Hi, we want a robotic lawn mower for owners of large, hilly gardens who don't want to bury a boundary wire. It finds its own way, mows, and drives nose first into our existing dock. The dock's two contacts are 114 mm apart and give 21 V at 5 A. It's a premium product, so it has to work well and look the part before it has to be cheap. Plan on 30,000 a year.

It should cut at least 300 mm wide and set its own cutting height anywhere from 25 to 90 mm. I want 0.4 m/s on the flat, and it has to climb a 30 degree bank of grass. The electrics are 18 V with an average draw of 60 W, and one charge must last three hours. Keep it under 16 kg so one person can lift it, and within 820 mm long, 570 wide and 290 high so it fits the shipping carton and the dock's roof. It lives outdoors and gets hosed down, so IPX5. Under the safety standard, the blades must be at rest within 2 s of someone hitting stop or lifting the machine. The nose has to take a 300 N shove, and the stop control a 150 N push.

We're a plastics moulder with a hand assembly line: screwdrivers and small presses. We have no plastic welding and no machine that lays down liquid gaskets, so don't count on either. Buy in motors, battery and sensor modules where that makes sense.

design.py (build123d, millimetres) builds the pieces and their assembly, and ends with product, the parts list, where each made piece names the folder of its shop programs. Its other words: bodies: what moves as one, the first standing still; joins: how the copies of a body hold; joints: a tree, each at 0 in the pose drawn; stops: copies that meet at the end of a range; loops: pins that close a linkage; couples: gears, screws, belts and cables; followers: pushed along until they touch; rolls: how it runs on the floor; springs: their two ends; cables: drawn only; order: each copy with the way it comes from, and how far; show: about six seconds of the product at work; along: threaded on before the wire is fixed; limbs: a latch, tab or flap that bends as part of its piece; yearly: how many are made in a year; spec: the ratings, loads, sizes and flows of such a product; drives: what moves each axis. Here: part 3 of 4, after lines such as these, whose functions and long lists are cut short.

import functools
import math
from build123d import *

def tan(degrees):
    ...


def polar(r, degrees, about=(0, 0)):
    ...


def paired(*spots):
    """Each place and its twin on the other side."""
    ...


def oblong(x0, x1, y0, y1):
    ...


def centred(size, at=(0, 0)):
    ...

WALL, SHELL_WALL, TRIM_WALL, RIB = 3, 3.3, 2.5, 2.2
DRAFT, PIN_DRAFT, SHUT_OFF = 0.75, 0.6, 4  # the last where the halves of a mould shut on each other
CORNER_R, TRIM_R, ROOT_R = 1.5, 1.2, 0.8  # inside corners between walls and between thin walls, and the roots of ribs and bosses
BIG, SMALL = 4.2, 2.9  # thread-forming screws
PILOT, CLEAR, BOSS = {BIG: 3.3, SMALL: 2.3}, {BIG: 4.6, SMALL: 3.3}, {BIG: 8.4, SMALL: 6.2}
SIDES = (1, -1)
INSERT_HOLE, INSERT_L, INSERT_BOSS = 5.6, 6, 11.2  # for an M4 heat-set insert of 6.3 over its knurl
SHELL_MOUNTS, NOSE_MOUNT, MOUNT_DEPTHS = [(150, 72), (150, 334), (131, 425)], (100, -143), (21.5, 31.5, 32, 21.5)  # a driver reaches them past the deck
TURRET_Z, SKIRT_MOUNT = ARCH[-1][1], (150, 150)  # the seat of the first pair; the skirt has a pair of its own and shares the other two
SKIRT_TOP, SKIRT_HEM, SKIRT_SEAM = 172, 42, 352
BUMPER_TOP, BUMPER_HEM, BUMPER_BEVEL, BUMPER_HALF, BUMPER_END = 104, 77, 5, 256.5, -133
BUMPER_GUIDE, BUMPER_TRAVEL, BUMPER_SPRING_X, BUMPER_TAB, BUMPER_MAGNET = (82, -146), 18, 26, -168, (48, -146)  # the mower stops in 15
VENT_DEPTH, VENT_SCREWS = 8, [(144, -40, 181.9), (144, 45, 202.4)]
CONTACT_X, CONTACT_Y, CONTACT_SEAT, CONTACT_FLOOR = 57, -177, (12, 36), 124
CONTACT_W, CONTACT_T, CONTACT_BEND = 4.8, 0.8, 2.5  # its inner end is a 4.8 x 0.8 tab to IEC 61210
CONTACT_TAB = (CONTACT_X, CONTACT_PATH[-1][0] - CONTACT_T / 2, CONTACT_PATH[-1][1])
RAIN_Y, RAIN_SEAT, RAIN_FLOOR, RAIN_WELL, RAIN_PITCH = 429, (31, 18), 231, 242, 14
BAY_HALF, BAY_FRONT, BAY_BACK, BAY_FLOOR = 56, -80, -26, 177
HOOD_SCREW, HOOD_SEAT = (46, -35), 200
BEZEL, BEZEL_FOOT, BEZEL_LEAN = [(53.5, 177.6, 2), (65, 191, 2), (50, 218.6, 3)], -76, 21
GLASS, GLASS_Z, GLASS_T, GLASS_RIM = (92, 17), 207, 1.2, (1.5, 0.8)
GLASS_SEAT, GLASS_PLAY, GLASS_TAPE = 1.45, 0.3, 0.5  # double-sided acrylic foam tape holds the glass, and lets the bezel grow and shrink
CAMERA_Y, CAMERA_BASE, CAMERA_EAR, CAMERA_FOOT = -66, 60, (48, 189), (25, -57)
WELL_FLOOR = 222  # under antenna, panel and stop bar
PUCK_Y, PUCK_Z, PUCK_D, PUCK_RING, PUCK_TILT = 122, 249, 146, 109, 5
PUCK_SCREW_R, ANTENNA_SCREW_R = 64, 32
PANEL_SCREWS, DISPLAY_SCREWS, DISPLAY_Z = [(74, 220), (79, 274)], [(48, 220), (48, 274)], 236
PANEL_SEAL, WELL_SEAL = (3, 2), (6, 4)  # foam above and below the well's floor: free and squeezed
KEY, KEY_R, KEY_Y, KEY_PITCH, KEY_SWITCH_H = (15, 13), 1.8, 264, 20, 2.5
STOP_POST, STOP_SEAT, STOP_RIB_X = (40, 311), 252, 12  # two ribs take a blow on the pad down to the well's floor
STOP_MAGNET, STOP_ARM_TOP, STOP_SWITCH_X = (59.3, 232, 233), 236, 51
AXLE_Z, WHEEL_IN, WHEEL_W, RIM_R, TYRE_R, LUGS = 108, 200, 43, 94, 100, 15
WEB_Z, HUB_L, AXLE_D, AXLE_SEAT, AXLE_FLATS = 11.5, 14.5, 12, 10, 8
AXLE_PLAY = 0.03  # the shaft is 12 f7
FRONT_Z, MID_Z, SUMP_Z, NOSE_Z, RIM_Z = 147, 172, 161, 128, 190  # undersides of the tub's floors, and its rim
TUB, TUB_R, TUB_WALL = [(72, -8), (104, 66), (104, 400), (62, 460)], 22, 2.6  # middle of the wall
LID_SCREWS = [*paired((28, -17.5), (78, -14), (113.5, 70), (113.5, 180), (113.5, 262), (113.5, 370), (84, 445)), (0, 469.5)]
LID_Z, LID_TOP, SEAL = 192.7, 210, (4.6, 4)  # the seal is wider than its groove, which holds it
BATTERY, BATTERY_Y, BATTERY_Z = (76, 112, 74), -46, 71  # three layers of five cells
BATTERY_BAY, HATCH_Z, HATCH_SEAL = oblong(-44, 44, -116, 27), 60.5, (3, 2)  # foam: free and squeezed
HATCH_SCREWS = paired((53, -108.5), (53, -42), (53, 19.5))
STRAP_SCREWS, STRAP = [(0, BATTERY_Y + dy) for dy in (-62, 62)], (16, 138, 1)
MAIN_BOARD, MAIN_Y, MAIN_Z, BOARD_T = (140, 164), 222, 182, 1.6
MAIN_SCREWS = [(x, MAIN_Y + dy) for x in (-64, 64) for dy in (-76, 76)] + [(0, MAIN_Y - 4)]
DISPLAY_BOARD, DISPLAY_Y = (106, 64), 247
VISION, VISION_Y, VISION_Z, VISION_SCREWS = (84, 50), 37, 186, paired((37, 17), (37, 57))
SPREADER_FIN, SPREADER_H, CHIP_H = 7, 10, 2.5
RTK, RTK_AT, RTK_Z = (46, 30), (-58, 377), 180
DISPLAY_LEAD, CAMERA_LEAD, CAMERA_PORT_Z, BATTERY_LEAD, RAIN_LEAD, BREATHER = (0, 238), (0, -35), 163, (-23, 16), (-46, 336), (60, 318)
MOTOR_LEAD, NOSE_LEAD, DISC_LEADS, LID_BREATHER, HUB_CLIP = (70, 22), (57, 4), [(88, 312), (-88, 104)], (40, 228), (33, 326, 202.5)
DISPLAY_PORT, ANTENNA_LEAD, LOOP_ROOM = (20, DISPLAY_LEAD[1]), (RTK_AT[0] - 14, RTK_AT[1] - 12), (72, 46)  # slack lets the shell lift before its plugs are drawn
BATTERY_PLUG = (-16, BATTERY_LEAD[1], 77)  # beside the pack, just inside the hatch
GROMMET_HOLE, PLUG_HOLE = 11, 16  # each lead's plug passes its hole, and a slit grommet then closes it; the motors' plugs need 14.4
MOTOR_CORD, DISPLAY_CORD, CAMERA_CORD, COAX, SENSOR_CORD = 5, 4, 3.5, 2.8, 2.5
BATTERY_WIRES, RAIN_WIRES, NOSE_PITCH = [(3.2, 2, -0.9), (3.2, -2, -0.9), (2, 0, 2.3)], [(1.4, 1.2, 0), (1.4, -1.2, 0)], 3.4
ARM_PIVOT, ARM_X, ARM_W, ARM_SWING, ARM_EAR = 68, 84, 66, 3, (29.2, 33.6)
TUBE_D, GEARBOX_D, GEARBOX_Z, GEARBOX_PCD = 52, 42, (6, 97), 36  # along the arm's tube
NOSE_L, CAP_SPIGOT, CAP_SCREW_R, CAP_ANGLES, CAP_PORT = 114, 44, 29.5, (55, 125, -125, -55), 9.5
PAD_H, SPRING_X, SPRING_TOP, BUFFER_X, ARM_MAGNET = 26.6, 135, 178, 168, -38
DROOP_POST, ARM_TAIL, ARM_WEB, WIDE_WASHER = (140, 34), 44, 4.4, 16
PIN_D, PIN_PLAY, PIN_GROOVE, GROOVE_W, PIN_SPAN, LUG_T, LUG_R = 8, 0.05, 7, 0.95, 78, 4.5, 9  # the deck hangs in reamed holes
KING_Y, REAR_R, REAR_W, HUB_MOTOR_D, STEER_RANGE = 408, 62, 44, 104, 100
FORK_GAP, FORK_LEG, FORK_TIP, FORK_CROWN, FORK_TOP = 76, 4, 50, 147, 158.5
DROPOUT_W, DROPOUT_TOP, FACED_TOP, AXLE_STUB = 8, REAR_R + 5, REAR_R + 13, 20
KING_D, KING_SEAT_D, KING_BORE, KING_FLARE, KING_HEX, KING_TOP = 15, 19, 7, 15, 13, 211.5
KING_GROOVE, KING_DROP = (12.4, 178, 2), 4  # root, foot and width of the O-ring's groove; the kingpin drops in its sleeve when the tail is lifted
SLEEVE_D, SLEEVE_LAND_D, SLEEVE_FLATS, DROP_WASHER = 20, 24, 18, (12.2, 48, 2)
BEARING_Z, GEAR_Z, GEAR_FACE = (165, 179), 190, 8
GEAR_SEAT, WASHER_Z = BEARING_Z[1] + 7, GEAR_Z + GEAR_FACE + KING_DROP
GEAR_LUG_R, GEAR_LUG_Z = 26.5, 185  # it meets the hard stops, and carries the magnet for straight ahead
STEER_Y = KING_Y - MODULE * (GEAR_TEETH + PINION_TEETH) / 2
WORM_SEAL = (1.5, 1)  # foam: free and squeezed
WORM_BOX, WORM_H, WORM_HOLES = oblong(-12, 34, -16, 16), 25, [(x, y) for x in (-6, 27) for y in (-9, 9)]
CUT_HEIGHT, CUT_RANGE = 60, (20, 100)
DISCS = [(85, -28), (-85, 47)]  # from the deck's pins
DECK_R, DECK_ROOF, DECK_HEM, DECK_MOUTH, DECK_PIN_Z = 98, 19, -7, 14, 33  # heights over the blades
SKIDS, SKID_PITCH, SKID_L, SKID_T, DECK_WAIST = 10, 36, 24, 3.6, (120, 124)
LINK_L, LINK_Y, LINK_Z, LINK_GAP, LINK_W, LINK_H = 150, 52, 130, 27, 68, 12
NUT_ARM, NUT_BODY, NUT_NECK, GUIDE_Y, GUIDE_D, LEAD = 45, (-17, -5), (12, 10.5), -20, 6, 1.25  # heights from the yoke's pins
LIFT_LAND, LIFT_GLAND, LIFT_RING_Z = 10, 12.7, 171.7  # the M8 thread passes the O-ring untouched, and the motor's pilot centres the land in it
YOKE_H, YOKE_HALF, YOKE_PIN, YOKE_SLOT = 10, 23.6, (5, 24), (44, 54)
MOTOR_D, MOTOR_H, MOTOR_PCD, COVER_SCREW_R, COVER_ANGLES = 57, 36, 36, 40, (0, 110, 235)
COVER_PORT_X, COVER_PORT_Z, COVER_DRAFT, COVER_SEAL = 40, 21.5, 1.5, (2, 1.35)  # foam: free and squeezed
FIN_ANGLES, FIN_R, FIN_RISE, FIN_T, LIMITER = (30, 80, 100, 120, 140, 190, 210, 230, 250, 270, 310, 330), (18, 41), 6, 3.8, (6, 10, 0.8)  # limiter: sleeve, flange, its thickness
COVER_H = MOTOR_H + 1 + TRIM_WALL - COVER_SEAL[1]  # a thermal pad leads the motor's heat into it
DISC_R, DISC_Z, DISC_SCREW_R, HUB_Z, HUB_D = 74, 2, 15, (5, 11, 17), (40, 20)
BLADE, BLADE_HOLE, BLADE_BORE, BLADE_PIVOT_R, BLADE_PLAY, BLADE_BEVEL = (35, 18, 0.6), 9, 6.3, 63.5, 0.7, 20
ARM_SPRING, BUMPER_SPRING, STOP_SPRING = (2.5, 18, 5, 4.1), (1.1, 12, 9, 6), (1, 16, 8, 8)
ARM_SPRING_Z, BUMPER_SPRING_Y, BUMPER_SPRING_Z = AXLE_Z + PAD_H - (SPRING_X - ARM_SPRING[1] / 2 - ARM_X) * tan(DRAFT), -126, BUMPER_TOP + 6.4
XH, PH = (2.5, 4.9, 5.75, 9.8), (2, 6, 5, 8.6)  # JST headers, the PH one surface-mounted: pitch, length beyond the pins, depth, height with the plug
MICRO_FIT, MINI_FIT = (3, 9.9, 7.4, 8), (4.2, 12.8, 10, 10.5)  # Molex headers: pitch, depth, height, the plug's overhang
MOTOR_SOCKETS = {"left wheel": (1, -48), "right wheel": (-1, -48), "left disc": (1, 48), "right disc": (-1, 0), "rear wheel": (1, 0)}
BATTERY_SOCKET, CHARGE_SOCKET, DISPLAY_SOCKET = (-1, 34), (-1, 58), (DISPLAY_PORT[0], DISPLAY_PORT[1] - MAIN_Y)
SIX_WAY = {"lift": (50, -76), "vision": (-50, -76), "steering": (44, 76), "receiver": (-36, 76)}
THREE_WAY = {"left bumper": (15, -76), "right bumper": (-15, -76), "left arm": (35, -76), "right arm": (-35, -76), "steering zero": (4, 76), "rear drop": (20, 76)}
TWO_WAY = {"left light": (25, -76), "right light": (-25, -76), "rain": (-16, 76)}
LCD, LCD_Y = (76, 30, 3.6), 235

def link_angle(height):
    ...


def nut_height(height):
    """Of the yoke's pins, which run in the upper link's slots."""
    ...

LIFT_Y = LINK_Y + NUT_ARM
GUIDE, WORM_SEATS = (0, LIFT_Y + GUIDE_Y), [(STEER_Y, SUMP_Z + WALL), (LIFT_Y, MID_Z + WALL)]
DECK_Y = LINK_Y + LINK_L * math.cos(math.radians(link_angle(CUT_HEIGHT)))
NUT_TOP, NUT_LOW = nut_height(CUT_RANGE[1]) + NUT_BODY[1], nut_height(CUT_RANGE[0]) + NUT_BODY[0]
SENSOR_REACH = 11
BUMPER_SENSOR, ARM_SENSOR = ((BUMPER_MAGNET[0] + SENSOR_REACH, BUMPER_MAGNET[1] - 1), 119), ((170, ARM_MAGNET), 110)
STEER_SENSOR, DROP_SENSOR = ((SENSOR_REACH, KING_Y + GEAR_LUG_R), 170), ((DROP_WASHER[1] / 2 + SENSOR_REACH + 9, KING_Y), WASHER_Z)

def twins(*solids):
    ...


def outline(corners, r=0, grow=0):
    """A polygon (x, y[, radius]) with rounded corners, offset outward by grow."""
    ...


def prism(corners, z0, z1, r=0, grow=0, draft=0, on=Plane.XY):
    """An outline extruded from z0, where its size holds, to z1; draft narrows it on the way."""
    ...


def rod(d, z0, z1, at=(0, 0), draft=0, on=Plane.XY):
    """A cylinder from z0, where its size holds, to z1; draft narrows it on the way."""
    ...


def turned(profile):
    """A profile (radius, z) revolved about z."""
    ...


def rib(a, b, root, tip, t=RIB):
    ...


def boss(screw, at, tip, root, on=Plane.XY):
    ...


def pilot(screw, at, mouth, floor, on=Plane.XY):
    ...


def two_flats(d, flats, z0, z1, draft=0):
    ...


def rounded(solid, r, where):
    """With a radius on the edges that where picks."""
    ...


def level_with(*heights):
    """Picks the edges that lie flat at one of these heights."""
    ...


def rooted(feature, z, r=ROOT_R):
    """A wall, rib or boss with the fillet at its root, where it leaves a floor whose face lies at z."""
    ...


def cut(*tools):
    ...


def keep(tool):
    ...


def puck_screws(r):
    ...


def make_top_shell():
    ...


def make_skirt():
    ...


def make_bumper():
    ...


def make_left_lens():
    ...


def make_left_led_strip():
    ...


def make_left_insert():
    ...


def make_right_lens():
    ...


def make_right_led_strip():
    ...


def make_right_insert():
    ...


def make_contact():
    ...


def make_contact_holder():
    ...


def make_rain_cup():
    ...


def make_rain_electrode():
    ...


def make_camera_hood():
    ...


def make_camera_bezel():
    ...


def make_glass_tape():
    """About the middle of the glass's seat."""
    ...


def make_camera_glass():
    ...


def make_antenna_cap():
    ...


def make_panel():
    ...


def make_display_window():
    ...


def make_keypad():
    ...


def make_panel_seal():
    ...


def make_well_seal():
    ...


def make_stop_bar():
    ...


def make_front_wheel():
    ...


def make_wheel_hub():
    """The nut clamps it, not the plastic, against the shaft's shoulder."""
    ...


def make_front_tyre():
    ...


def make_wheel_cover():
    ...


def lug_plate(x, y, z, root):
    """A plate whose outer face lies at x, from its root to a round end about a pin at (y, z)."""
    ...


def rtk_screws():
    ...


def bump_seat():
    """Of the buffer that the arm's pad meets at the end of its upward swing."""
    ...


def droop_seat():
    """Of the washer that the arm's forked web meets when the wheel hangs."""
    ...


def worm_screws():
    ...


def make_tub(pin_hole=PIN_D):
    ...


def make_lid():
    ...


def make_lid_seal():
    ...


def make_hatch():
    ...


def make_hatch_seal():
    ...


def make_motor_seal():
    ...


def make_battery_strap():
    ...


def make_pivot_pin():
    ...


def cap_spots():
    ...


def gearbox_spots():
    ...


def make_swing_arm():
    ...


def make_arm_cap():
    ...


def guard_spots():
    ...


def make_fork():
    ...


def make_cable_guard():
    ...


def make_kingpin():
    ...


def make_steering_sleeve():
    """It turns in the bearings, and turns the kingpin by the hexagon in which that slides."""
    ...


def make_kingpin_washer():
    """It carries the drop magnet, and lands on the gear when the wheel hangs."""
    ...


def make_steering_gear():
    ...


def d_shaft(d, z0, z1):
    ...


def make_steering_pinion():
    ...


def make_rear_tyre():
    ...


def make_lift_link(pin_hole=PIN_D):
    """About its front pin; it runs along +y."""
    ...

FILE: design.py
def make_lift_nut():
    """About the screw, level with the yoke's pins: a shoulder carries the yoke, a neck guides it, and the neck's cone finds it again when the deck comes down."""
    (low, high), (neck, top) = NUT_BODY, NUT_NECK
    with BuildPart() as nut:
        add([rod(17, high, high - 2, draft=DRAFT), rod(15, high, low, draft=DRAFT), rod(11.6, high, low, (0, GUIDE_Y), DRAFT), rib((0, GUIDE_Y), (0, 0), high, low + 0.5, 4.4)])
        add(turned([(0, high), (neck / 2, high), (neck / 2 - 0.15, top - 3), (neck / 2 - 1.05, top), (0, top)]))
        cut(rod(8, low, high), rod(8.4, high, top, draft=-0.5), rod(GUIDE_D + 0.35, low, high, (0, GUIDE_Y)))
    return nut.part


def yoke_hole():
    return rod(YOKE_PIN[0] - 0.05, LINK_W / 2 - 1.5 - YOKE_PIN[1], 60, on=Plane.YZ)


def make_yoke():
    """It rests on the nut, and rides up its neck when the ground lifts the deck."""
    with BuildPart() as yoke:
        add([*(rod(18.5, 0, z, draft=DRAFT) for z in (-YOKE_H / 2, YOKE_H / 2)), rod(YOKE_H - 0.6, -YOKE_HALF, YOKE_HALF, on=Plane.YZ)])
        cut(*(rod(NUT_NECK[0] + 0.2, 0, z, draft=-DRAFT) for z in (-YOKE_H / 2, YOKE_H / 2)), *twins(yoke_hole()))
        cut(rod(NUT_NECK[0] + 2.8, -YOKE_H / 2, 2.5 - YOKE_H / 2, draft=30))
    return yoke.part


def guide_pin_profile():
    length, r = round(NUT_TOP + 11 - NUT_LOW), GUIDE_D / 2
    return [(0, -2.4), (4.5, -2.4), (5, -1.9), (5, 0), (r, 0), (r, length - 0.8), (r - 0.6, length), (0, length)]


def make_guide_pin():
    with BuildPart() as pin:
        add(turned(guide_pin_profile()))
    return pin.part


# ================================================================ deck, about its pins, level with the blades
def cover_spots(side):
    return [polar(COVER_SCREW_R, a + 90 * side, DISCS[side < 0]) for a in (angle + 55 for angle in COVER_ANGLES)]


def motor_spots(at):
    return [polar(MOTOR_PCD / 2, a, at) for a in (0, 120, 240)]


def deck_pin_holes(d):
    return [rod(d, 28, 260, (0, z), on=Plane.YZ) for z in (DECK_PIN_Z, DECK_PIN_Z + LINK_GAP)]


def deck_waist():
    """Middle and lean of the straight part between the two discs."""
    return [(a + b) / 2 for a, b in zip(*DISCS)], math.degrees(math.atan2(DISCS[0][1] - DISCS[1][1], 2 * DISCS[0][0]))


def deck_hood(inset):
    middle, lean = deck_waist()
    waist = Pos(*middle) * Rot(0, 0, lean) * prism(centred(DECK_WAIST), DECK_HEM - inset, DECK_ROOF + WALL - inset, grow=-inset, draft=2)
    return waist.fuse(*(rod(2 * (DECK_R - inset), DECK_HEM - inset, DECK_ROOF + WALL - inset, at, 2) for at in DISCS))


def deck_mouth():
    """The hem is cut away ahead of the discs, so that grass stands up to the blades."""
    (x, y0), (_, y1) = DISCS
    return prism([(2 * x, -220), (2 * x, y0 - 35), (-2 * x, y1 - 35), (-2 * x, -220)], DECK_MOUTH, DECK_HEM - 5, draft=-3)


def skid(x):
    """A runner across the mouth: the ground meets it before the blades, and lifts the deck."""
    (cx, cy), (middle, lean) = DISCS[x < 0], deck_waist()
    y = cy - math.sqrt((DECK_R - WALL) ** 2 - (x - cx) ** 2)
    if abs(x) < SKID_PITCH:
        y = min(y, middle[1] + x * tan(lean) - (DECK_WAIST[1] / 2 - WALL) / math.cos(math.radians(lean)))
    levels = [(DECK_HEM, 6, 0.5), (DECK_MOUTH + 0.3, SKID_L, 0), (DECK_ROOF + 2, 5, 0.3)]  # z, length, loss of thickness
    return Solid.make_loft([Pos(0, 0, z) * outline(oblong(x - (SKID_T - less) / 2, x + (SKID_T - less) / 2, y - length, y + 3)) for z, length, less in levels], ruled=True)

def make_deck(pin_hole=PIN_D):
    top = DECK_ROOF + WALL
    with BuildPart() as deck:
        add(deck_hood(0))
        cut(deck_mouth())
        add([skid((k - (SKIDS - 1) / 2) * SKID_PITCH) for k in range(SKIDS)])
        cut(rounded(deck_hood(WALL), CORNER_R, level_with(DECK_ROOF)))
        add(twins(rooted(lug_plate(PIN_SPAN / 2, 0, DECK_PIN_Z + LINK_GAP, top - 1), top, CORNER_R)))
        for side, at in zip(SIDES, DISCS):
            with Locations(at):
                add([turned([(MOTOR_D / 2 + 0.3, top - 1), (31, top - 1), (30.9, top + 4), (MOTOR_D / 2 + 0.6, top + 4)]),
                     rooted(turned([(23.6, DECK_ROOF + 1), (26.2, DECK_ROOF + 1), (25.9, 9), (23.9, 9)]), DECK_ROOF, TRIM_R)])
            add([boss(SMALL, spot, z, DECK_ROOF + 1) for spot in cover_spots(side) for z in (DECK_ROOF - 8.6, top + COVER_SEAL[1])])
            add([rib(polar(FIN_R[1] + 2, a + 90 * side, at), polar(92, a + 90 * side, at), top - 1, top + 4) for a in (-150, -120, -95, -45, 30)])
            cut(rod(16.2, DECK_ROOF - 1, top + 1, at), *(rod(LIMITER[0] - 0.06, DECK_ROOF - 1, top + 1, spot) for spot in motor_spots(at)),
                *(pilot(SMALL, spot, top + COVER_SEAL[1], DECK_ROOF - 6.8) for spot in cover_spots(side)))
        cut(*twins(*deck_pin_holes(pin_hole)))
    return deck.part


def motor_cover_body(inset):
    top = COVER_H - inset
    return rod(67.8 - 2 * inset, -inset, top, draft=COVER_DRAFT) + prism(oblong(0, COVER_PORT_X, -13, 13), -inset, top - 3, 3, -inset, COVER_DRAFT)


def cover_port():
    return rod(PLUG_HOLE, COVER_PORT_X - 6, 90, (0, COVER_PORT_Z), on=Plane.YZ)


def cover_seal_band(z0, z1, grow):
    """Under the cover's wall."""
    return rod(67.8 + 2 * grow, z0, z1) + prism(oblong(0, COVER_PORT_X, -13, 13), z0, z1, 3, grow)


def make_motor_cover():
    spots = [polar(COVER_SCREW_R, a + 55) for a in COVER_ANGLES]
    with BuildPart() as cover:
        add([motor_cover_body(0), *(rod(15, 0, WALL, at, 3) for at in spots)])
        add([Rot(0, 0, a) * prism(oblong(*FIN_R, -FIN_T / 2, FIN_T / 2), 0, COVER_H + FIN_RISE, draft=COVER_DRAFT) for a in FIN_ANGLES])
        cut(motor_cover_body(TRIM_WALL), cover_port(), *(rod(CLEAR[SMALL], 0, WALL, at, -2) for at in spots))
    return cover.part


def make_cover_seal():
    spots, t = [polar(COVER_SCREW_R, a + 55) for a in COVER_ANGLES], COVER_SEAL[0]
    with BuildPart() as seal:
        add([cover_seal_band(0, t, 1), *(rod(13, 0, t, at) for at in spots)])
        cut(cover_seal_band(0, t, -2.7), *(rod(BOSS[SMALL] + 0.3, 0, t, at) for at in spots))
    return seal.part


def disc_spots(r):
    return [polar(r, a) for a in (0, 120, 240)]


def make_disc_hub():
    (low, step, top), (flange, body) = HUB_Z, HUB_D
    with BuildPart() as hub:
        add(turned([(4, low), (flange / 2, low), (flange / 2, step - 0.5), (flange / 2 - 0.5, step), (body / 2, step), (body / 2, top - 0.5), (body / 2 - 0.5, top), (4, top)]))
        cut(prism(oblong(0, 5, -1, 1), low, top), *(rod(4, low, step, at) for at in disc_spots(DISC_SCREW_R)))
    return hub.part


def make_blade_disc():
    top, seat = HUB_Z[0], BLADE[2] + 0.3
    with BuildPart() as disc:
        add(turned([(7.5, DISC_Z), (DISC_R - 2, DISC_Z), (DISC_R, DISC_Z + 2), (DISC_R - 0.2, top + 4), (DISC_R - 2.4, top + 4), (DISC_R - 3, top),
                    (HUB_D[0] / 2 + 2.4, top), (HUB_D[0] / 2 + 2.2, top + 3), (HUB_D[0] / 2 + 0.5, top + 3), (HUB_D[0] / 2 + 0.18, top), (7.5, top)]))
        with PolarLocations(0, 3):
            add([rod(INSERT_BOSS, seat, DISC_Z + 1, (BLADE_PIVOT_R, 0)), rod(INSERT_BOSS, top - 1, top + 4, (BLADE_PIVOT_R, 0), 1), rib((28, 0), (BLADE_PIVOT_R - 4, 0), top - 1, top + 3)])
            cut(rod(INSERT_HOLE, seat, seat + INSERT_L + 1, (BLADE_PIVOT_R, 0)), rod(4.3, seat, top + 4, (BLADE_PIVOT_R, 0)), rod(4.4, DISC_Z, top, (DISC_SCREW_R, 0)))
    return disc.part


def make_blade():
    """The common 35 x 18 razor blade, about its pivot, ground on both long edges."""
    length, width, t = BLADE
    edge = t / tan(BLADE_BEVEL)
    with BuildPart() as blade:
        with BuildSketch(Plane.YZ.offset(-BLADE_HOLE)):
            Polygon((-width / 2, 0), (width / 2, 0), (width / 2 - edge, t), (edge - width / 2, t), align=None)
        extrude(amount=length)
        Cylinder(BLADE_BORE / 2, 4 * t, mode=Mode.SUBTRACT)
    return blade.part


def blade_screw_profile():
    """About the shoulder's end, which bears on the disc's insert."""
    head, neck = -BLADE[2] - 0.3 - BLADE_PLAY, 1.62
    return [(0, head - 2.6), (4.8, head - 2.6), (5.5, head - 1.9), (5.5, head), (3, head), (3, 0), (neck, 0), (neck, 1), (2, 1), (2, 6), (0, 6)]


def make_blade_screw():
    profile = blade_screw_profile()
    with BuildPart() as screw:
        add(turned(profile))
        with BuildSketch(Plane.XY.offset(profile[0][1])):
            RegularPolygon(1.5, 6, major_radius=False)
        extrude(amount=2, mode=Mode.SUBTRACT)
    return screw.part


# ================================================================ boards
def make_heat_spreader():
    """About the middle of the vision computer's top face."""
    spots = [(x, y - VISION_Y) for x, y in VISION_SCREWS]
    with BuildPart() as spreader:
        add(prism(centred(VISION), CHIP_H + 1, CHIP_H + 4, 5, draft=1.5))
        add([rod(7, 0, CHIP_H + 2, at, -3) for at in spots])
        add(prism(centred((26, 26)), CHIP_H + 0.1, CHIP_H + 2, 2, draft=-3) - prism(centred((22.4, 22.4)), CHIP_H + 0.1, CHIP_H + 1, draft=3))
        with GridLocations(SPREADER_FIN, 1, 9, 1):
            add(prism(centred((2.6, VISION[1] - 6)), CHIP_H + 3, CHIP_H + 4 + SPREADER_H, draft=3))
        cut(*(rod(CLEAR[SMALL], CHIP_H + 4, 0, at, -2) for at in spots))
    return spreader.part


def make_main_board():
    # Molex headers: socket, distance from the edge, offset along it, diameter
    holes = [(socket, 4.6, dy, 3) for socket in MOTOR_SOCKETS.values() for dy in (-2.35, 2.35)] + [(CHARGE_SOCKET, 4.6, 0, 3)]
    holes += [(BATTERY_SOCKET, inset, k * MINI_FIT[0], d) for inset, d, ks in ((6.6, 3, (-1, 1)), (13.9, 1.8, (-1, 0, 1)), (19.4, 1.8, (-1, 0, 1))) for k in ks]
    with BuildPart() as board:
        with BuildSketch():
            RectangleRounded(*MAIN_BOARD, 3)
            for (side, y), inset, dy, d in holes:
                with Locations((side * (MAIN_BOARD[0] / 2 - inset), y + dy)):
                    Circle(d / 2, mode=Mode.SUBTRACT)
            with Locations(*((x, y - MAIN_Y) for x, y in MAIN_SCREWS)):
                Circle(1.6, mode=Mode.SUBTRACT)
        extrude(amount=BOARD_T)
    return board.part


def make_display_board():
    with BuildPart() as board:
        add(prism(centred(DISPLAY_BOARD), 0, BOARD_T, 2))
        cut(*(rod(3.2, 0, BOARD_T, (x, y - DISPLAY_Y)) for x, y in paired(*DISPLAY_SCREWS)))
    return board.part


# ================================================================ bought parts
def ring(bore, outside, z0, z1):
    with BuildPart() as part:
        add(turned([(bore / 2, z0), (outside / 2, z0), (outside / 2, z1), (bore / 2, z1)]))
    return part.part


def make_tapping_screw(d, length, flange=0):
    head, height = {BIG: (8, 3.49), SMALL: (5.5, 2.41)}[d]
    under = [(flange / 2, 0), (flange / 2, 1), (head / 2, 1)] if flange else [(head / 2, 0)]
    with BuildPart() as screw:
        add(turned([(0, -length), (0.1 * d, -length), (d / 2, 0.8 * d - length), (d / 2, 0), *under, (head / 2, 0.58 * height), (0.325 * head, height), (0, height)]))
    return screw.part


def make_machine_screw(d, length, head, height, rim):
    """rim: how high the head's side is straight."""
    with BuildPart() as screw:
        add(turned([(0, -length), (0.38 * d, -length), (d / 2, 0.12 * d - length), (d / 2, 0), (head / 2, 0), (head / 2, rim), (head / 2 - height + rim, height), (0, height)]))
        with BuildSketch(Plane.XY.offset(height)):
            RegularPolygon(1.25, 6, major_radius=False)
        extrude(amount=-height * 0.6, mode=Mode.SUBTRACT)
    return screw.part


def make_nut(d, flats, height):
    with BuildPart() as nut:
        with BuildSketch():
            RegularPolygon(flats / 2, 6, major_radius=False)
        extrude(amount=height)
        keep(turned([(d / 2, 0), (flats / 2, 0), (flats * 0.6, flats * 0.07), (flats * 0.6, height - flats * 0.07), (flats / 2, height), (d / 2, height)]))
    return nut.part


def make_lock_nut(d, flats, body, height):
    """With a nylon ring in its collar."""
    with BuildPart() as nut:
        add([make_nut(d, flats, body), turned([(d / 2, body), (0.47 * flats, body), (0.47 * flats, height - 0.07 * flats), (0.4 * flats, height), (d / 2, height)])])
    return nut.part


def make_e_clip():
    with BuildPart() as clip:
        add(ring(PIN_GROOVE, 14, 0, 0.9))
        cut(prism(oblong(0, 8, -2.95, 2.95), 0, 0.9))
    return clip.part


def make_o_ring(bore, cord):
    with BuildPart() as o_ring:
        Torus((bore + cord) / 2, cord / 2)
    return o_ring.part


def make_magnet():
    with BuildPart() as magnet:
        add(rod(6, 0, 3))
    return magnet.part


def make_ring_magnet():
    """Countersunk on top."""
    with BuildPart() as magnet:
        add(turned([(1.7, 0), (5, 0), (5, 3), (3, 3), (1.7, 1.7)]))
    return magnet.part


def make_countersunk_screw():
    with BuildPart() as screw:
        add(turned([(0, -10), (0.3, -10), (SMALL / 2, -7.7), (SMALL / 2, -1.55), (3, 0), (0, 0)]))
    return screw.part


def make_grooved_pin():
    r, length = YOKE_PIN[0] / 2, YOKE_PIN[1]
    with BuildPart() as pin:
        add(turned([(0, 0), (r - 0.2, 0), (r, 0.8), (r, length - 0.8), (r - 0.2, length), (0, length)]))
    return pin.part


def make_buffer():
    with BuildPart() as buffer:
        add(turned([(0, 5), (1.6, 5), (2.25, 3.5), (2.25, 0), (5, 0), (4.2, -3), (0, -3)]))
    return buffer.part


def make_lip_seal(bore, outside):
    r = outside / 2 + 0.15
    with BuildPart() as seal:
        add(turned([(bore / 2, 1), (bore / 2 + 1.5, 0), (r, 0), (r, 5), (r - 1.55, 5), (r - 1.55, 1.4), (bore / 2 + 1.8, 1.4), (bore / 2 + 1.8, 4), (bore / 2, 4)]))
    return seal.part


def make_bush():
    with BuildPart() as bush:
        add(turned([(4.03, -1), (7.5, -1), (7.5, 0), (5, 0), (5, 4.5), (4.7, 5), (4.03, 5)]))
    return bush.part


def make_limiter():
    """It takes the screw's pull off the deck's roof."""
    r, flange, t = LIMITER[0] / 2, LIMITER[1] / 2, LIMITER[2]
    with BuildPart() as limiter:
        add(turned([(2.2, -t), (flange, -t), (flange, 0), (r, 0), (r, WALL - 0.4), (r - 0.2, WALL), (2.2, WALL)]))
    return limiter.part


def make_grommet(bores, hole=GROMMET_HOLE, wall=WALL):
    """Pushed down into a wall that stands on z = 0; it seals on one lead of that diameter, or on each of a list."""
    bores = bores if isinstance(bores, list) else [(bores, 0, 0)]
    rubber = hole / 2 - max(d / 2 + math.hypot(*at) for d, *at in bores)
    neck = hole / 2 + max(rubber / 8, 0.3)  # the hole squeezes it onto its leads
    catch, lip = max(neck + 0.1, hole / 2 + 0.6), neck + 1
    with BuildPart() as grommet:
        add(turned([(0, -1.5), (hole / 2 - 0.5, -1.5), (catch, 0), (neck, 0), (neck, wall), (lip, wall), (lip - 1, wall + 1.5), (0, wall + 1.5)]))
        cut(*(rod(d, -2, WALL + 2, at) for d, *at in bores))
    return grommet.part


def make_kingpin_bung():
    bore, r = MOTOR_CORD / 2, KING_BORE / 2 + 0.2
    with BuildPart() as bung:
        add(turned([(bore, -8), (r - 0.5, -8), (r, -6.5), (r, 0), (r + 1, 0), (r + 1, 1.2), (bore, 1.2)]))
    return bung.part


def make_breather():
    with BuildPart() as breather:
        add(turned([(0, -3), (5, -3), (5.5, 0), (2.48, 0), (2.48, WALL), (2.9, WALL), (2, WALL + 2), (0, WALL + 2)]))
    return breather.part


def spring_lengths():
    return {"Arm spring": SPRING_TOP - ARM_SPRING_Z, "Bumper spring": BUMPER_SPRING_Y - BUMPER_TAB, "Stop spring": STOP_SEAT - WELL_FLOOR}


def coil(spring, length):
    wire, outside = spring[:2]
    return ring(outside - 2 * wire, outside, 0, length)


def make_arm_spring():
    return coil(ARM_SPRING, spring_lengths()["Arm spring"])


def make_bumper_spring():
    return coil(BUMPER_SPRING, spring_lengths()["Bumper spring"])


def make_stop_spring():
    return coil(STOP_SPRING, spring_lengths()["Stop spring"])


def make_wheel_motor():
    """In the arm's frame: Hall cap, motor and three planetary stages."""
    back, face, r = *GEARBOX_Z, GEARBOX_D / 2
    with BuildPart() as motor:
        add(turned([(0, back), (r - 2, back), (r - 0.5, back + 1.5), (r - 0.5, face - 48), (r, face - 48), (r, face), (11.9, face), (11.9, face + 2.5),
                    (AXLE_D / 2 + 0.03, face + 2.5), (AXLE_D / 2 + 0.03, face - 14), (0, face - 14)]))
        cut(*(rod(3, face, face - 9.5, at) for at in gearbox_spots()))
    return motor.part


def make_wheel_shaft():
    """In the arm's frame: a shoulder, two flats for the hub, then M8."""
    seat = WHEEL_IN - ARM_X
    with BuildPart() as shaft:
        add([rod(AXLE_D - AXLE_PLAY, GEARBOX_Z[1] - 13.95, seat), two_flats(AXLE_SEAT, AXLE_FLATS, seat, seat + HUB_L - 1), rod(8, seat + HUB_L - 1, seat + HUB_L + 13)])
    return shaft.part


def make_hub_motor_axle():
    """About the axle's middle: shoulders against the fork's legs, M10 ends with two flats."""
    half = FORK_GAP / 2
    with BuildPart() as axle:
        add([rod(15, -half, half), rod(80, -14, 14), two_flats(10, DROPOUT_W - 0.1, -half - AXLE_STUB, half + AXLE_STUB)])
    return axle.part


def make_hub_motor_shell():
    r, half = HUB_MOTOR_D / 2, REAR_W / 2
    side = [(7.55, 14.1), (7.55, half + 3), (18, half + 3), (r - 8, half), (r, half)]
    with BuildPart() as shell:
        add(turned([(40.2, 14.1), *side, *((x, -z) for x, z in reversed(side)), (40.2, -14.1)]))
    return shell.part


def make_worm_motor(z0, z1, spigot=0):
    """Gearbox, can and encoder, about the output's axis; the shaft's bore runs from z0 to z1, and a pilot may stand out round it."""
    end, middle = WORM_BOX[1][0], (0, WORM_H / 2)
    with BuildPart() as motor:
        add([prism(WORM_BOX, 0, WORM_H, 3), rod(24.4, end, end + 31, middle, on=Plane.YZ), rod(22, end + 31, end + 39, middle, on=Plane.YZ)])
        if spigot:
            add(rod(LIFT_GLAND - 0.1, 0, -spigot) - rod(LIFT_LAND + 0.2, 0, -spigot))
        cut(rod(6.05, z0, z1), rod(20.2, 8.45, 16.55), *(rod(3, 0, 6.5, at) for at in WORM_HOLES))
    return motor.part


def make_steering_shaft():
    with BuildPart() as shaft:
        add([rod(6, 2, GEAR_Z - SUMP_Z - WALL), rod(20, 8.5, 16.5), d_shaft(6, GEAR_Z - SUMP_Z - WALL, GEAR_Z + GEAR_FACE - SUMP_Z - WALL)])
    return shaft.part


def make_lift_screw():
    with BuildPart() as screw:
        add([rod(6, -0.1, WORM_H - 2), rod(20, 8.5, 16.5), rod(8, -0.1, NUT_LOW - 2 - MID_Z - WALL),
             turned([(0, -0.1), (LIFT_LAND / 2, -0.1), (LIFT_LAND / 2, -4.4), (4, -6.3), (0, -6.3)])])
    return screw.part


def make_blade_motor():
    """In the deck's heights, on the disc's axis."""
    face, r = DECK_ROOF + WALL, MOTOR_D / 2
    with BuildPart() as motor:
        add(turned([(5.55, DECK_ROOF), (8, DECK_ROOF), (8, face), (r, face), (r, face + MOTOR_H - 3), (r - 3, face + MOTOR_H), (0, face + MOTOR_H), (0, face + 30.05), (5.55, face + 30.05)]))
        cut(*(rod(4, face, face + 8, at) for at in motor_spots((0, 0))))
    return motor.part


def make_spindle():
    """With its 2 x 2 key, and M4 in its end."""
    low, _, top = HUB_Z
    with BuildPart() as spindle:
        add([rod(11, top, DECK_ROOF + WALL + 30), rod(7.98, low + 0.3, top), prism(oblong(0, 4.8, -0.99, 0.99), low + 1, top - 1)])
        cut(rod(4, low, low + 10.5))
    return spindle.part


def make_battery():
    x, y, z = Vector(BATTERY_PLUG) - Vector(0, BATTERY_Y, BATTERY_Z)
    with BuildPart() as battery:
        add(prism(centred(BATTERY), 0, BATTERY[2], 6))
        add(prism(oblong(x, x + 11, BATTERY[1] / 2 - 1, y + 7), z - 5, z + 5))
        cut(prism(centred((10, 8), (y, z)), x, x + 8, on=Plane.YZ))
    return battery.part


def make_battery_plug():
    """About the socket's mouth; it goes in along +x."""
    with BuildPart() as plug:
        add([prism(centred((11, 9)), -6, 0, 1, on=Plane.YZ), prism(centred((10, 8)), 0, 8, grow=0.03, on=Plane.YZ)])
    return plug.part


def make_receptacle():
    """For a 4.8 x 0.8 tab (IEC 61210), about the tab's end."""
    with BuildPart() as receptacle:
        add(prism(centred((6.4, 2.4)), -3, 6.4, 0.8))
        cut(prism(centred((CONTACT_W, CONTACT_T - 0.06)), 0, 6.4))
    return receptacle.part


def make_battery_pad():
    with BuildPart() as pad:
        add(prism(centred((BATTERY[0] - 16, BATTERY[1] - 20)), 0, 2.8, 4))
    return pad.part


def make_hall_sensor():
    """About its screw; the ear's seat is z = 0."""
    with BuildPart() as sensor:
        add([prism(centred((12, 12), (-SENSOR_REACH, 0)), 0, 10, 1.5), prism(oblong(-SENSOR_REACH, 4, -4, 4), 0, 2.5, 3)])
        cut(rod(3.2, 0, 2.5))
    return sensor.part


def make_camera():
    front = -CAMERA_Y
    with BuildPart() as camera:
        add([prism(oblong(-38, 38, BAY_FLOOR, GLASS_Z + 9), front, front - 19, 3, on=Plane.XZ), prism(centred((106, 12), (0, CAMERA_EAR[1])), front, front - 2, 3, on=Plane.XZ),
             *(rod(12, front, front + 16, at, on=Plane.XZ) for at in paired((CAMERA_BASE / 2, GLASS_Z)))])
        cut(*(rod(3.2, front, front - 2, at, on=Plane.XZ) for at in paired(CAMERA_EAR)), *(rod(3, BAY_FLOOR, BAY_FLOOR + 6.5, at) for at in paired(CAMERA_FOOT)))
    return camera.part


def antenna_holes():
    return [(x, y - PUCK_Y) for x, y in puck_screws(ANTENNA_SCREW_R)]


def make_antenna():
    """Two stacked patches in a sealed can, with an angled plug below."""
    with BuildPart() as antenna:
        add(turned([(0, -10), (3, -10), (3, 0), (52, 0), (52, 7), (40, 7), (40, 12), (28, 12), (28, 16), (0, 16)]))
        cut(*(rod(3, 0, 6.5, at) for at in antenna_holes()))
    return antenna.part


def make_lcd():
    with BuildPart() as lcd:
        add(prism(centred(LCD), 0, LCD[2], 1))
    return lcd.part


def make_vision_computer():
    with BuildPart() as module:
        add([prism(centred(VISION), 0, BOARD_T, 3), prism(centred((22, 22)), 0, BOARD_T + CHIP_H), *(prism(centred((10, 14), at), 0, BOARD_T + 1) for at in paired((20, 0))),
             prism(centred((14, 7), (0, -19)), -5, 0), prism(centred((14, 7), (-11, 21)), -5, 0)])
        cut(*(rod(3.2, 0, BOARD_T, (x, y - VISION_Y)) for x, y in VISION_SCREWS))
    return module.part


def make_thermal_pad():
    with BuildPart() as pad:
        add(prism(centred((22, 22)), 0, 1.2))
    return pad.part


def make_receiver():
    with BuildPart() as module:
        add([prism(centred(RTK), 0, BOARD_T, 2), prism(centred((22, 17), (0, 3)), 0, BOARD_T + 2.5), prism(centred((14, 6), (8, -12)), 0, BOARD_T + 5), prism(centred((5, 6), (-14, -12)), 0, BOARD_T + 5)])
        cut(*(rod(3.2, 0, BOARD_T, (x - RTK_AT[0], 0)) for x, _ in rtk_screws()))
    return module.part


def make_side_connector(series, ways):
    """A two-row header with its latched plug, about the middle of its mouth; the plug points to +x."""
    pitch, depth, height, plug = series
    width = pitch * ways / 2 + 3.6
    with BuildPart() as connector:
        add([prism(oblong(-depth, 0, -width / 2, width / 2), 0, height), prism(oblong(0, plug, 1.4 - width / 2, width / 2 - 1.4), 0.4, height - 0.4, 0.5),
             prism(oblong(-3, plug - 1, -1.7, 1.7), height - 1, height + 2)])
    return connector.part


def make_top_connector(series, ways):
    """A JST header with its keyed plug, about the middle of its row of pins."""
    pitch, ends, depth, height = series
    width = pitch * (ways - 1)
    with BuildPart() as connector:
        add([prism(centred((width + ends, depth)), 0, height - 2.8), prism(centred((width + 3.2, 4.1)), height - 2.8, height), prism(centred((width + 4.8, 4.1)), height - 1, height)])
    return connector.part


# ================================================================ where everything stands
UP, DOWN, ALONG_X = Location(), Rot(180, 0, 0), Location(Plane.YZ)
ARMS = [Pos(side * ARM_X, 0, AXLE_Z) * Rot(0, 90 - 90 * side, 0) * ALONG_X for side in SIDES]
WHEELS = [Pos(side * WHEEL_IN, 0, AXLE_Z) * Rot(0, 0, 90 - 90 * side) * ALONG_X for side in SIDES]
KING, REAR = Pos(0, KING_Y), Pos(0, KING_Y, REAR_R) * ALONG_X
STEER_MOTOR, LIFT_MOTOR = [Pos(0, *at) for at in WORM_SEATS]
DECK, YOKE = Pos(0, DECK_Y, CUT_HEIGHT), Pos(0, LIFT_Y, nut_height(CUT_HEIGHT))
SPINDLES = [DECK * Pos(at) for at in DISCS]
COVERS = [spindle * Pos(0, 0, DECK_ROOF + WALL + COVER_SEAL[1]) * Rot(0, 0, 90 * side) for side, spindle in zip(SIDES, SPINDLES)]
BLADES = [spindle * Rot(0, 0, a) * Pos(BLADE_PIVOT_R, 0) for spindle in SPINDLES for a in (0, 120, 240)]
LINK_PINS, DECK_PINS = [(LINK_Y, LINK_Z + dz) for dz in (LINK_GAP, 0)], [(DECK_Y, CUT_HEIGHT + DECK_PIN_Z + dz) for dz in (LINK_GAP, 0)]
PINS = [*(Pos(side * ARM_PIVOT, PIN_SPAN / 2, AXLE_Z) * Rot(-90, 0, 0) for side in SIDES),
        *(Pos(side * PIN_SPAN / 2, *at) * Rot(0, 90 * side, 0) for side, pins in zip(SIDES, (LINK_PINS, DECK_PINS)) for at in pins)]
SENSORS = [*(Pos(side * x, y, z) * Rot(0, 0, 90 - 90 * side) * DOWN for (x, y), z in (BUMPER_SENSOR, ARM_SENSOR) for side in SIDES),
           *(Pos(*at, z) for at, z in (STEER_SENSOR, DROP_SENSOR))]
CAPS = [arm * Rot(0, 0, 90 - 90 * side) for side, arm in zip(SIDES, ARMS)]
CONTACTS = [Pos(side * CONTACT_X, CONTACT_Y, CONTACT_FLOOR) for side in SIDES]
RING_MAGNETS = [*(Pos(*at, BUMPER_TOP) for at in paired(BUMPER_MAGNET)), KING * Pos(0, GEAR_LUG_R, GEAR_LUG_Z) * DOWN]
BOARD_TOP, DISPLAY_TOP, SHELL_FLOOR = MAIN_Z + BOARD_T, DISPLAY_Z + BOARD_T, WELL_FLOOR - SHELL_WALL


def spots(places, z, way=UP, frames=(UP,)):
    return [frame * Pos(at[0], at[1], z) * way for frame in frames for at in places]


def within(frames, z, way=UP):
    return spots([(0, 0)], z, way, frames)


def side_sockets(*sockets):
    return [Pos(side * MAIN_BOARD[0] / 2, MAIN_Y + y, BOARD_TOP) * Rot(0, 0, 90 - 90 * side) for side, y in sockets]


def top_sockets(*sockets):
    return [Pos(x, MAIN_Y + y, BOARD_TOP) for x, y in sockets]


def copies(piece, *places):
    return [place * piece for group in places for place in group]


if __name__ == "__main__":
    small = {length: make_tapping_screw(SMALL, length) for length in (9.5, 13, 16)}
    big, tail_screw = make_tapping_screw(BIG, 16), make_tapping_screw(BIG, 19, flange=12)
    m3, m4 = make_machine_screw(3, 8, 5.6, 2.4, 1.1), {length: make_machine_screw(4, length, 7.6, 2.2, 0.6) for length in (8, 10)}
    insert, magnet, wide_screw = ring(4, INSERT_HOLE, -INSERT_L, 0), make_magnet(), make_tapping_screw(BIG, 16, flange=WIDE_WASHER)
    flange_screw, leg = make_tapping_screw(BIG, 16, flange=12), FORK_GAP / 2 + FORK_LEG
    assembly = Compound(children=[
        make_tub(),  # Tub-1
        make_top_shell(),  # Top shell-1
        make_skirt(),  # Skirt-1
        make_bumper(),  # Bumper-1
        make_left_lens(),  # Left lens-1
        make_right_lens(),  # Right lens-1
        make_left_led_strip(),  # Left LED strip-1
        make_right_led_strip(),  # Right LED strip-1
        make_left_insert(),  # Left insert-1
        make_right_insert(),  # Right insert-1
        *copies(make_contact(), CONTACTS),  # Charging contact
        *copies(make_contact_holder(), CONTACTS),  # Contact holder
        *copies(make_receptacle(), [Pos(at) for at in paired(CONTACT_TAB)]),  # Receptacle
        Pos(0, RAIN_Y, RAIN_FLOOR) * make_rain_cup(),  # Rain cup-1
        *copies(make_rain_electrode(), spots(paired((RAIN_PITCH / 2, RAIN_Y)), RAIN_WELL)),  # Rain electrode
        make_camera_hood(),  # Camera hood-1
        make_camera_bezel(),  # Camera bezel-1
        Pos(0, BEZEL_FOOT + GLASS_SEAT - (GLASS_Z - BAY_FLOOR) * tan(BEZEL_LEAN), GLASS_Z) * Rot(90 + BEZEL_LEAN, 0, 0) * make_glass_tape(),  # Glass tape-1
        make_camera_glass(),  # Camera glass-1
        make_camera(),  # Stereo camera-1
        Pos(0, PUCK_Y, WELL_FLOOR) * make_antenna(),  # Antenna-1
        Pos(0, PUCK_Y, WELL_FLOOR) * make_antenna_cap(),  # Antenna cap-1
        make_panel(),  # Panel-1
        Pos(0, DISPLAY_Y, WELL_FLOOR) * make_panel_seal(),  # Panel seal-1
        Pos(0, DISPLAY_Y, SHELL_FLOOR - WELL_SEAL[0]) * make_well_seal(),  # Well seal-1
        make_display_window(),  # Display window-1
        Pos(0, KEY_Y, DISPLAY_TOP) * make_keypad(),  # Keypad-1
        Pos(0, DISPLAY_Y, DISPLAY_Z) * make_display_board(),  # Display board-1
        Pos(0, LCD_Y, DISPLAY_TOP) * make_lcd(),  # LCD-1
        make_stop_bar(),  # Stop bar-1
        *copies(make_stop_spring(), spots(paired(STOP_POST), WELL_FLOOR)),  # Stop spring
        *copies(flange_screw, spots(paired(STOP_POST), SHELL_FLOOR, DOWN)),  # Stop bar screw
        *copies(magnet, within([Pos(side * STOP_MAGNET[0], *STOP_MAGNET[1:]) * Rot(0, -90 * side, 0) for side in SIDES], -1.5)),  # Stop magnet
        *copies(small[9.5], [Pos(at) * DOWN for at in paired(*VENT_SCREWS)], spots([(0, RAIN_Y)], RAIN_FLOOR - SHELL_WALL, DOWN)),  # Short trim screw
        *copies(small[13], spots([*puck_screws(PUCK_SCREW_R), *paired(*PANEL_SCREWS)], SHELL_FLOOR, DOWN), spots(paired(HOOD_SCREW), HOOD_SEAT - SHELL_WALL, DOWN), within(CONTACTS, -SHELL_WALL, DOWN)),  # Trim screw
        *copies(small[9.5], [Pos(x, CAMERA_Y + 2, z) * Rot(-90, 0, 0) for x, z in paired(CAMERA_EAR)]),  # Bezel screw
        *copies(m3, spots(paired(CAMERA_FOOT), BAY_FLOOR - SHELL_WALL, DOWN), spots(puck_screws(ANTENNA_SCREW_R), SHELL_FLOOR, DOWN)),  # Sensor head screw
        *copies(small[9.5], spots(paired(*DISPLAY_SCREWS), DISPLAY_TOP)),  # Display screw
        *copies(tail_screw, spots(paired(*SHELL_MOUNTS[1:]), SKIRT_TOP - WALL, DOWN)),  # Tail screw
        *copies(flange_screw, spots(paired(NOSE_MOUNT), NOSE_Z, DOWN), spots(paired(SHELL_MOUNTS[0]), TURRET_Z - WALL, DOWN), spots(paired(SKIRT_MOUNT), MID_Z + WALL)),  # Body screw
        *copies(make_bumper_spring(), [Pos(side * BUMPER_SPRING_X, BUMPER_TAB, BUMPER_SPRING_Z) * Rot(-90, 0, 0) for side in SIDES]),  # Bumper spring
        *copies(wide_screw, spots(paired(BUMPER_GUIDE), BUMPER_TOP - WALL - 0.2, DOWN)),  # Bumper screw
        *copies(make_ring_magnet(), RING_MAGNETS),  # Ring magnet
        *copies(make_countersunk_screw(), within(RING_MAGNETS, 3)),  # Magnet screw
        make_lid(),  # Lid-1
        Pos(0, 0, (RIM_Z + LID_Z - SEAL[1]) / 2) * make_lid_seal(),  # Lid seal-1
        *copies(big, spots(LID_SCREWS, LID_Z + WALL)),  # Lid screw
        Pos(*ANTENNA_LEAD, LID_TOP - WALL) * make_grommet(COAX),  # Antenna grommet-1
        Pos(*DISPLAY_PORT, LID_TOP - WALL) * make_grommet(DISPLAY_CORD, PLUG_HOLE),  # Display grommet-1
        Pos(*RAIN_LEAD, LID_TOP - WALL) * make_grommet(RAIN_WIRES),  # Rain grommet-1
        *copies(make_grommet(MOTOR_CORD, PLUG_HOLE), spots(paired(MOTOR_LEAD), FRONT_Z), spots(DISC_LEADS, MID_Z)),  # Floor grommet
        *copies(make_grommet([(SENSOR_CORD, *at) for at in centred((NOSE_PITCH, NOSE_PITCH))], PLUG_HOLE), spots(paired(NOSE_LEAD), FRONT_Z)),  # Nose grommet
        Pos(*BATTERY_LEAD, FRONT_Z) * make_grommet(BATTERY_WIRES, PLUG_HOLE),  # Battery grommet-1
        Pos(0, TUB[0][1] + WALL / 2, CAMERA_PORT_Z) * Rot(90, 0, 0) * make_grommet(CAMERA_CORD),  # Camera grommet-1
        *copies(make_breather(), [Pos(*BREATHER, MID_Z), Pos(*LID_BREATHER, LID_TOP) * DOWN]),  # Breather
        Pos(0, MAIN_Y, MAIN_Z) * make_main_board(),  # Main board-1

        *copies(make_side_connector(MICRO_FIT, 8), side_sockets(*MOTOR_SOCKETS.values())),  # Motor connector
        *copies(make_side_connector(MINI_FIT, 6), side_sockets(BATTERY_SOCKET)),  # Battery connector
        *copies(make_side_connector(MICRO_FIT, 2), side_sockets(CHARGE_SOCKET)),  # Charge connector
        *copies(make_top_connector(PH, 8), top_sockets(DISPLAY_SOCKET), spots([DISPLAY_LEAD], DISPLAY_Z, DOWN)),  # Display connector
        *copies(make_top_connector(XH, 6), top_sockets(*SIX_WAY.values())),  # Six-way connector
        *copies(make_top_connector(XH, 3), top_sockets(*THREE_WAY.values())),  # Three-way connector
        *copies(make_top_connector(XH, 2), top_sockets(*TWO_WAY.values())),  # Two-way connector
        Pos(0, VISION_Y, VISION_Z) * make_vision_computer(),  # Vision computer-1
        *copies(make_thermal_pad(), within(SPINDLES, DECK_ROOF + WALL + MOTOR_H), spots([(0, VISION_Y)], VISION_Z + BOARD_T + CHIP_H)),  # Thermal pad
        Pos(0, VISION_Y, VISION_Z + BOARD_T) * make_heat_spreader(),  # Heat spreader-1
        *copies(small[16], spots(VISION_SCREWS, VISION_Z + BOARD_T + CHIP_H + 4)),  # Spreader screw
        Pos(*RTK_AT, RTK_Z) * make_receiver(),  # RTK receiver-1
        *copies(small[9.5], spots(MAIN_SCREWS, BOARD_TOP), spots(rtk_screws(), RTK_Z + BOARD_T)),  # Board screw
        *copies(make_hall_sensor(), SENSORS),  # Hall sensor
        *copies(small[9.5], within(SENSORS, 2.5)),  # Sensor screw
        Pos(0, BATTERY_Y, BATTERY_Z) * make_battery(),  # Battery-1
        Pos(BATTERY_PLUG) * make_battery_plug(),  # Battery plug-1
        Pos(0, BATTERY_Y, BATTERY_Z + BATTERY[2]) * make_battery_pad(),  # Battery pad-1
        Pos(0, BATTERY_Y, BATTERY_Z - STRAP[2]) * make_battery_strap(),  # Battery strap-1
        *copies(small[13], spots(STRAP_SCREWS, BATTERY_Z - STRAP[2], DOWN)),  # Strap screw
        Pos(0, 0, HATCH_Z) * make_hatch(),  # Hatch-1
        Pos(0, 0, HATCH_Z) * make_hatch_seal(),  # Hatch seal-1
        *copies(insert, spots(HATCH_SCREWS, HATCH_Z, DOWN)),  # Hatch insert
        *copies(m4[8], spots(HATCH_SCREWS, HATCH_Z - WALL, DOWN)),  # Hatch screw
        *copies(make_pivot_pin(), PINS),  # Pivot pin
        *copies(make_e_clip(), within(PINS, -PIN_SPAN - 1.125, Rot(0, 0, -90))),  # E-clip
        *copies(make_swing_arm(), ARMS),  # Swing arm
        *copies(make_bush(), [arm * Pos(side * (ARM_EAR[1] - 0.1), 0, ARM_PIVOT - ARM_X) * Rot(0, -90 * side, 0) for arm in ARMS for side in SIDES]),  # Arm bush
        *copies(magnet, spots([(ARM_MAGNET, 0)], ARM_W - 3, UP, ARMS)),  # Arm magnet
        *copies(make_arm_spring(), spots(paired((SPRING_X, 0)), ARM_SPRING_Z)),  # Arm spring
        *copies(make_buffer(), spots(paired((BUFFER_X, 0)), bump_seat())),  # Buffer
        *copies(wide_screw, spots(paired(DROOP_POST), droop_seat(), DOWN)),  # Droop screw
        *copies(make_wheel_motor(), ARMS),  # Wheel motor
        *copies(make_wheel_shaft(), ARMS),  # Wheel shaft
        *copies(ring(3.05, 7.5, 0, 1), spots(gearbox_spots(), NOSE_L, UP, ARMS)),  # Bonded seal
        *copies(make_machine_screw(3, 25, 5.7, 1.65, 0.4), spots(gearbox_spots(), NOSE_L + 1, UP, ARMS)),  # Gearbox screw
        *copies(ring(17.2, 28, 0, 8), within(ARMS, GEARBOX_Z[1] + WALL)),  # Wheel bearing outer ring
        *copies(ring(12, 17.1, 0, 8), within(ARMS, GEARBOX_Z[1] + WALL)),  # Wheel bearing inner ring
        *copies(make_lip_seal(AXLE_D - AXLE_PLAY, 28), within(ARMS, NOSE_L - 0.7, DOWN)),  # Wheel seal
        *copies(make_arm_cap(), CAPS),  # Arm cap
        *copies(make_o_ring(CAP_SPIGOT, 2.5), within(ARMS, 1.5)),  # Cap O-ring
        *copies(make_grommet(MOTOR_CORD, PLUG_HOLE), spots([(0, CAP_PORT)], 0, DOWN, CAPS)),  # Cap grommet
        *copies(small[13], spots(cap_spots(), -WALL, DOWN, ARMS)),  # Cap screw
        *copies(make_front_wheel(), WHEELS),  # Front wheel
        *copies(make_front_tyre(), WHEELS),  # Front tyre
        *copies(make_wheel_cover(), within(WHEELS, WHEEL_W)),  # Wheel cover
        *copies(make_wheel_hub(), WHEELS),  # Wheel hub
        *copies(ring(8.4, 24, 0, 2), within(WHEELS, HUB_L)),  # Wheel washer
        *copies(make_lock_nut(8, 13, 6.8, 9.2), within(WHEELS, HUB_L + 2)),  # Wheel nut
        KING * make_fork(),  # Fork-1
        KING * make_kingpin(),  # Kingpin-1
        KING * Pos(0, 0, KING_GROOVE[1] + KING_GROOVE[2] / 2) * make_o_ring(12, 1.5),  # Kingpin O-ring-1
        KING * make_steering_sleeve(),  # Steering sleeve-1
        KING * make_cable_guard(),  # Cable guard-1
        *copies(small[13], spots(guard_spots(), FORK_CROWN + 5, UP, [KING])),  # Guard screw
        *copies(ring(23.9, 32, 0, 7), [KING * Pos(0, 0, z) for z in BEARING_Z]),  # Steering bearing outer ring
        *copies(ring(SLEEVE_D, 23.8, 0, 7), [KING * Pos(0, 0, z) for z in BEARING_Z]),  # Steering bearing inner ring
        KING * Pos(0, 0, BEARING_Z[0] - 5.2) * make_lip_seal(SLEEVE_LAND_D, 32),  # Kingpin seal-1
        KING * Pos(0, 0, GEAR_Z) * make_steering_gear(),  # Steering gear-1
        KING * Pos(0, 0, WASHER_Z) * make_kingpin_washer(),  # Kingpin washer-1
        KING * Pos(0, 0, WASHER_Z + DROP_WASHER[2]) * ring(DROP_WASHER[1] / 2, DROP_WASHER[1], 0, 3),  # Drop magnet-1
        KING * Pos(0, 0, WASHER_Z + DROP_WASHER[2]) * make_nut(12, 18, 6),  # Kingpin nut-1
        KING * Pos(0, 0, KING_TOP) * make_kingpin_bung(),  # Kingpin bung-1
        STEER_MOTOR * make_worm_motor(1.9, WORM_H),  # Steering motor-1
        STEER_MOTOR * make_steering_shaft(),  # Steering shaft-1
        Pos(0, STEER_Y, GEAR_Z) * make_steering_pinion(),  # Steering pinion-1
        REAR * make_hub_motor_axle(),  # Hub motor axle-1
        REAR * make_hub_motor_shell(),  # Hub motor shell-1
        REAR * Pos(0, 0, -REAR_W / 2) * make_rear_tyre(),  # Rear tyre-1
        *copies(ring(10.5, 20, 0, 2), within([REAR, REAR * DOWN], leg)),  # Axle washer
        *copies(make_lock_nut(10, 16, 8.4, 11.4), within([REAR, REAR * DOWN], leg + 2)),  # Axle nut
        LIFT_MOTOR * make_worm_motor(0, WORM_H - 1.9, 2.3),  # Lift motor-1
        LIFT_MOTOR * make_lift_screw(),  # Lift screw-1
        Pos(0, LIFT_Y, LIFT_RING_Z) * make_o_ring(LIFT_LAND, 1.5),  # Lift O-ring-1
        *copies(make_motor_seal(), within([STEER_MOTOR, LIFT_MOTOR], -WORM_SEAL[1] - 0.25)),  # Motor seal
        *copies(m3, [Pos(at) * DOWN for at in worm_screws()]),  # Gearmotor screw
        YOKE * make_lift_nut(),  # Lift nut-1
        YOKE * make_yoke(),  # Yoke-1
        *copies(make_grooved_pin(), within([YOKE * Rot(0, 90 * side, 0) for side in SIDES], LINK_W / 2 - 1 - YOKE_PIN[1])),  # Yoke pin
        Pos(*GUIDE, NUT_LOW) * make_guide_pin(),  # Guide pin-1
        *copies(make_lift_link(), [Pos(0, *at) * Rot(link_angle(CUT_HEIGHT), 0, 0) for at in LINK_PINS]),  # Lift link
        DECK * make_deck(),  # Deck-1
        *copies(make_blade_motor(), SPINDLES),  # Blade motor
        *copies(make_spindle(), SPINDLES),  # Spindle
        *copies(make_limiter(), spots(motor_spots((0, 0)), DECK_ROOF, UP, SPINDLES)),  # Limiter
        *copies(m4[10], spots(motor_spots((0, 0)), DECK_ROOF - LIMITER[2], DOWN, SPINDLES)),  # Blade motor screw
        *copies(make_motor_cover(), COVERS),  # Motor cover
        *copies(make_cover_seal(), within(COVERS, -sum(COVER_SEAL) / 2)),  # Cover seal
        *copies(make_grommet(MOTOR_CORD, PLUG_HOLE, TRIM_WALL), spots([(COVER_PORT_X - TRIM_WALL - COVER_PORT_Z * tan(COVER_DRAFT), 0)], COVER_PORT_Z, Rot(0, 90, 0), COVERS)),  # Cover grommet
        *copies(small[13], spots([*cover_spots(1), *cover_spots(-1)], DECK_ROOF + 2 * WALL + COVER_SEAL[1], UP, [DECK])),  # Cover screw
        *copies(make_disc_hub(), SPINDLES),  # Disc hub
        *copies(ring(4.3, 12, 0, 1), within(SPINDLES, HUB_Z[0], DOWN)),  # Hub washer
        *copies(m4[10], within(SPINDLES, HUB_Z[0] - 1, DOWN)),  # Hub screw
        *copies(make_blade_disc(), SPINDLES),  # Blade disc
        *copies(m4[8], spots(disc_spots(DISC_SCREW_R), DISC_Z, DOWN, SPINDLES)),  # Disc screw
        *copies(insert, within(BLADES, BLADE[2] + 0.3, DOWN)),  # Blade insert
        *copies(make_blade(), BLADES),  # Blade
        *copies(make_blade_screw(), within(BLADES, BLADE[2] + 0.3)),  # Blade screw
    ])


# ================================================================ the product
LIGHT_GREY, GREY, DARK, BLACK = "#c8cfd0 plastic", "#a6aeb4 plastic", "#33383b plastic", "#17191a plastic"
X, Y, Z = [1, 0, 0], [0, 1, 0], [0, 0, 1]
BELOW, AHEAD, RIGHT = [0, 0, -1], [0, -1, 0], [-1, 0, 0]
HANDS = {"left": 1, "right": -1}


def named(piece, numbers):
    """Names of copies: the first so many, or those listed."""
    return [f"{piece}-{n}" for n in (range(1, numbers + 1) if isinstance(numbers, int) else numbers)]


def share(piece, each, k):
    """The k-th set of a piece that comes in sets."""
    return named(piece, range((k - 1) * each + 1, k * each + 1))


def ones(k, *pieces):
    return [f"{piece}-{k}" for piece in pieces]


def thread(male, d, pitch, at, z0, z1):
    return {"male": male, "d": d, "pitch": pitch, "from": [*at, z0], "to": [*at, z1]}


def tapped(d, pitch, places, z0, z1):
    return [thread(False, d, pitch, at, z0, z1) for at in places]


def made(name, material, finish, **more):
    return {name: {"folder": name.lower().replace(" ", "_"), "material": material, "finish": finish, **more}}


def unit(bought, material, finish, grams, **more):
    return {"bought": bought, "material": material, "finish": finish, "grams": grams, **more}


def put(names, way=None, travel=40):
    names = [names] if isinstance(names, str) else names
    return {"put": names, "from": way, "travel": travel} if way else {"put": names}


def group(name, *steps):
    return {"group": name, "steps": list(steps)}


def hinge(name, on, at, axis, **more):
    return {"name": name, "type": "hinge", "on": on, "moves": name, "at": list(at), "axis": axis, **more}
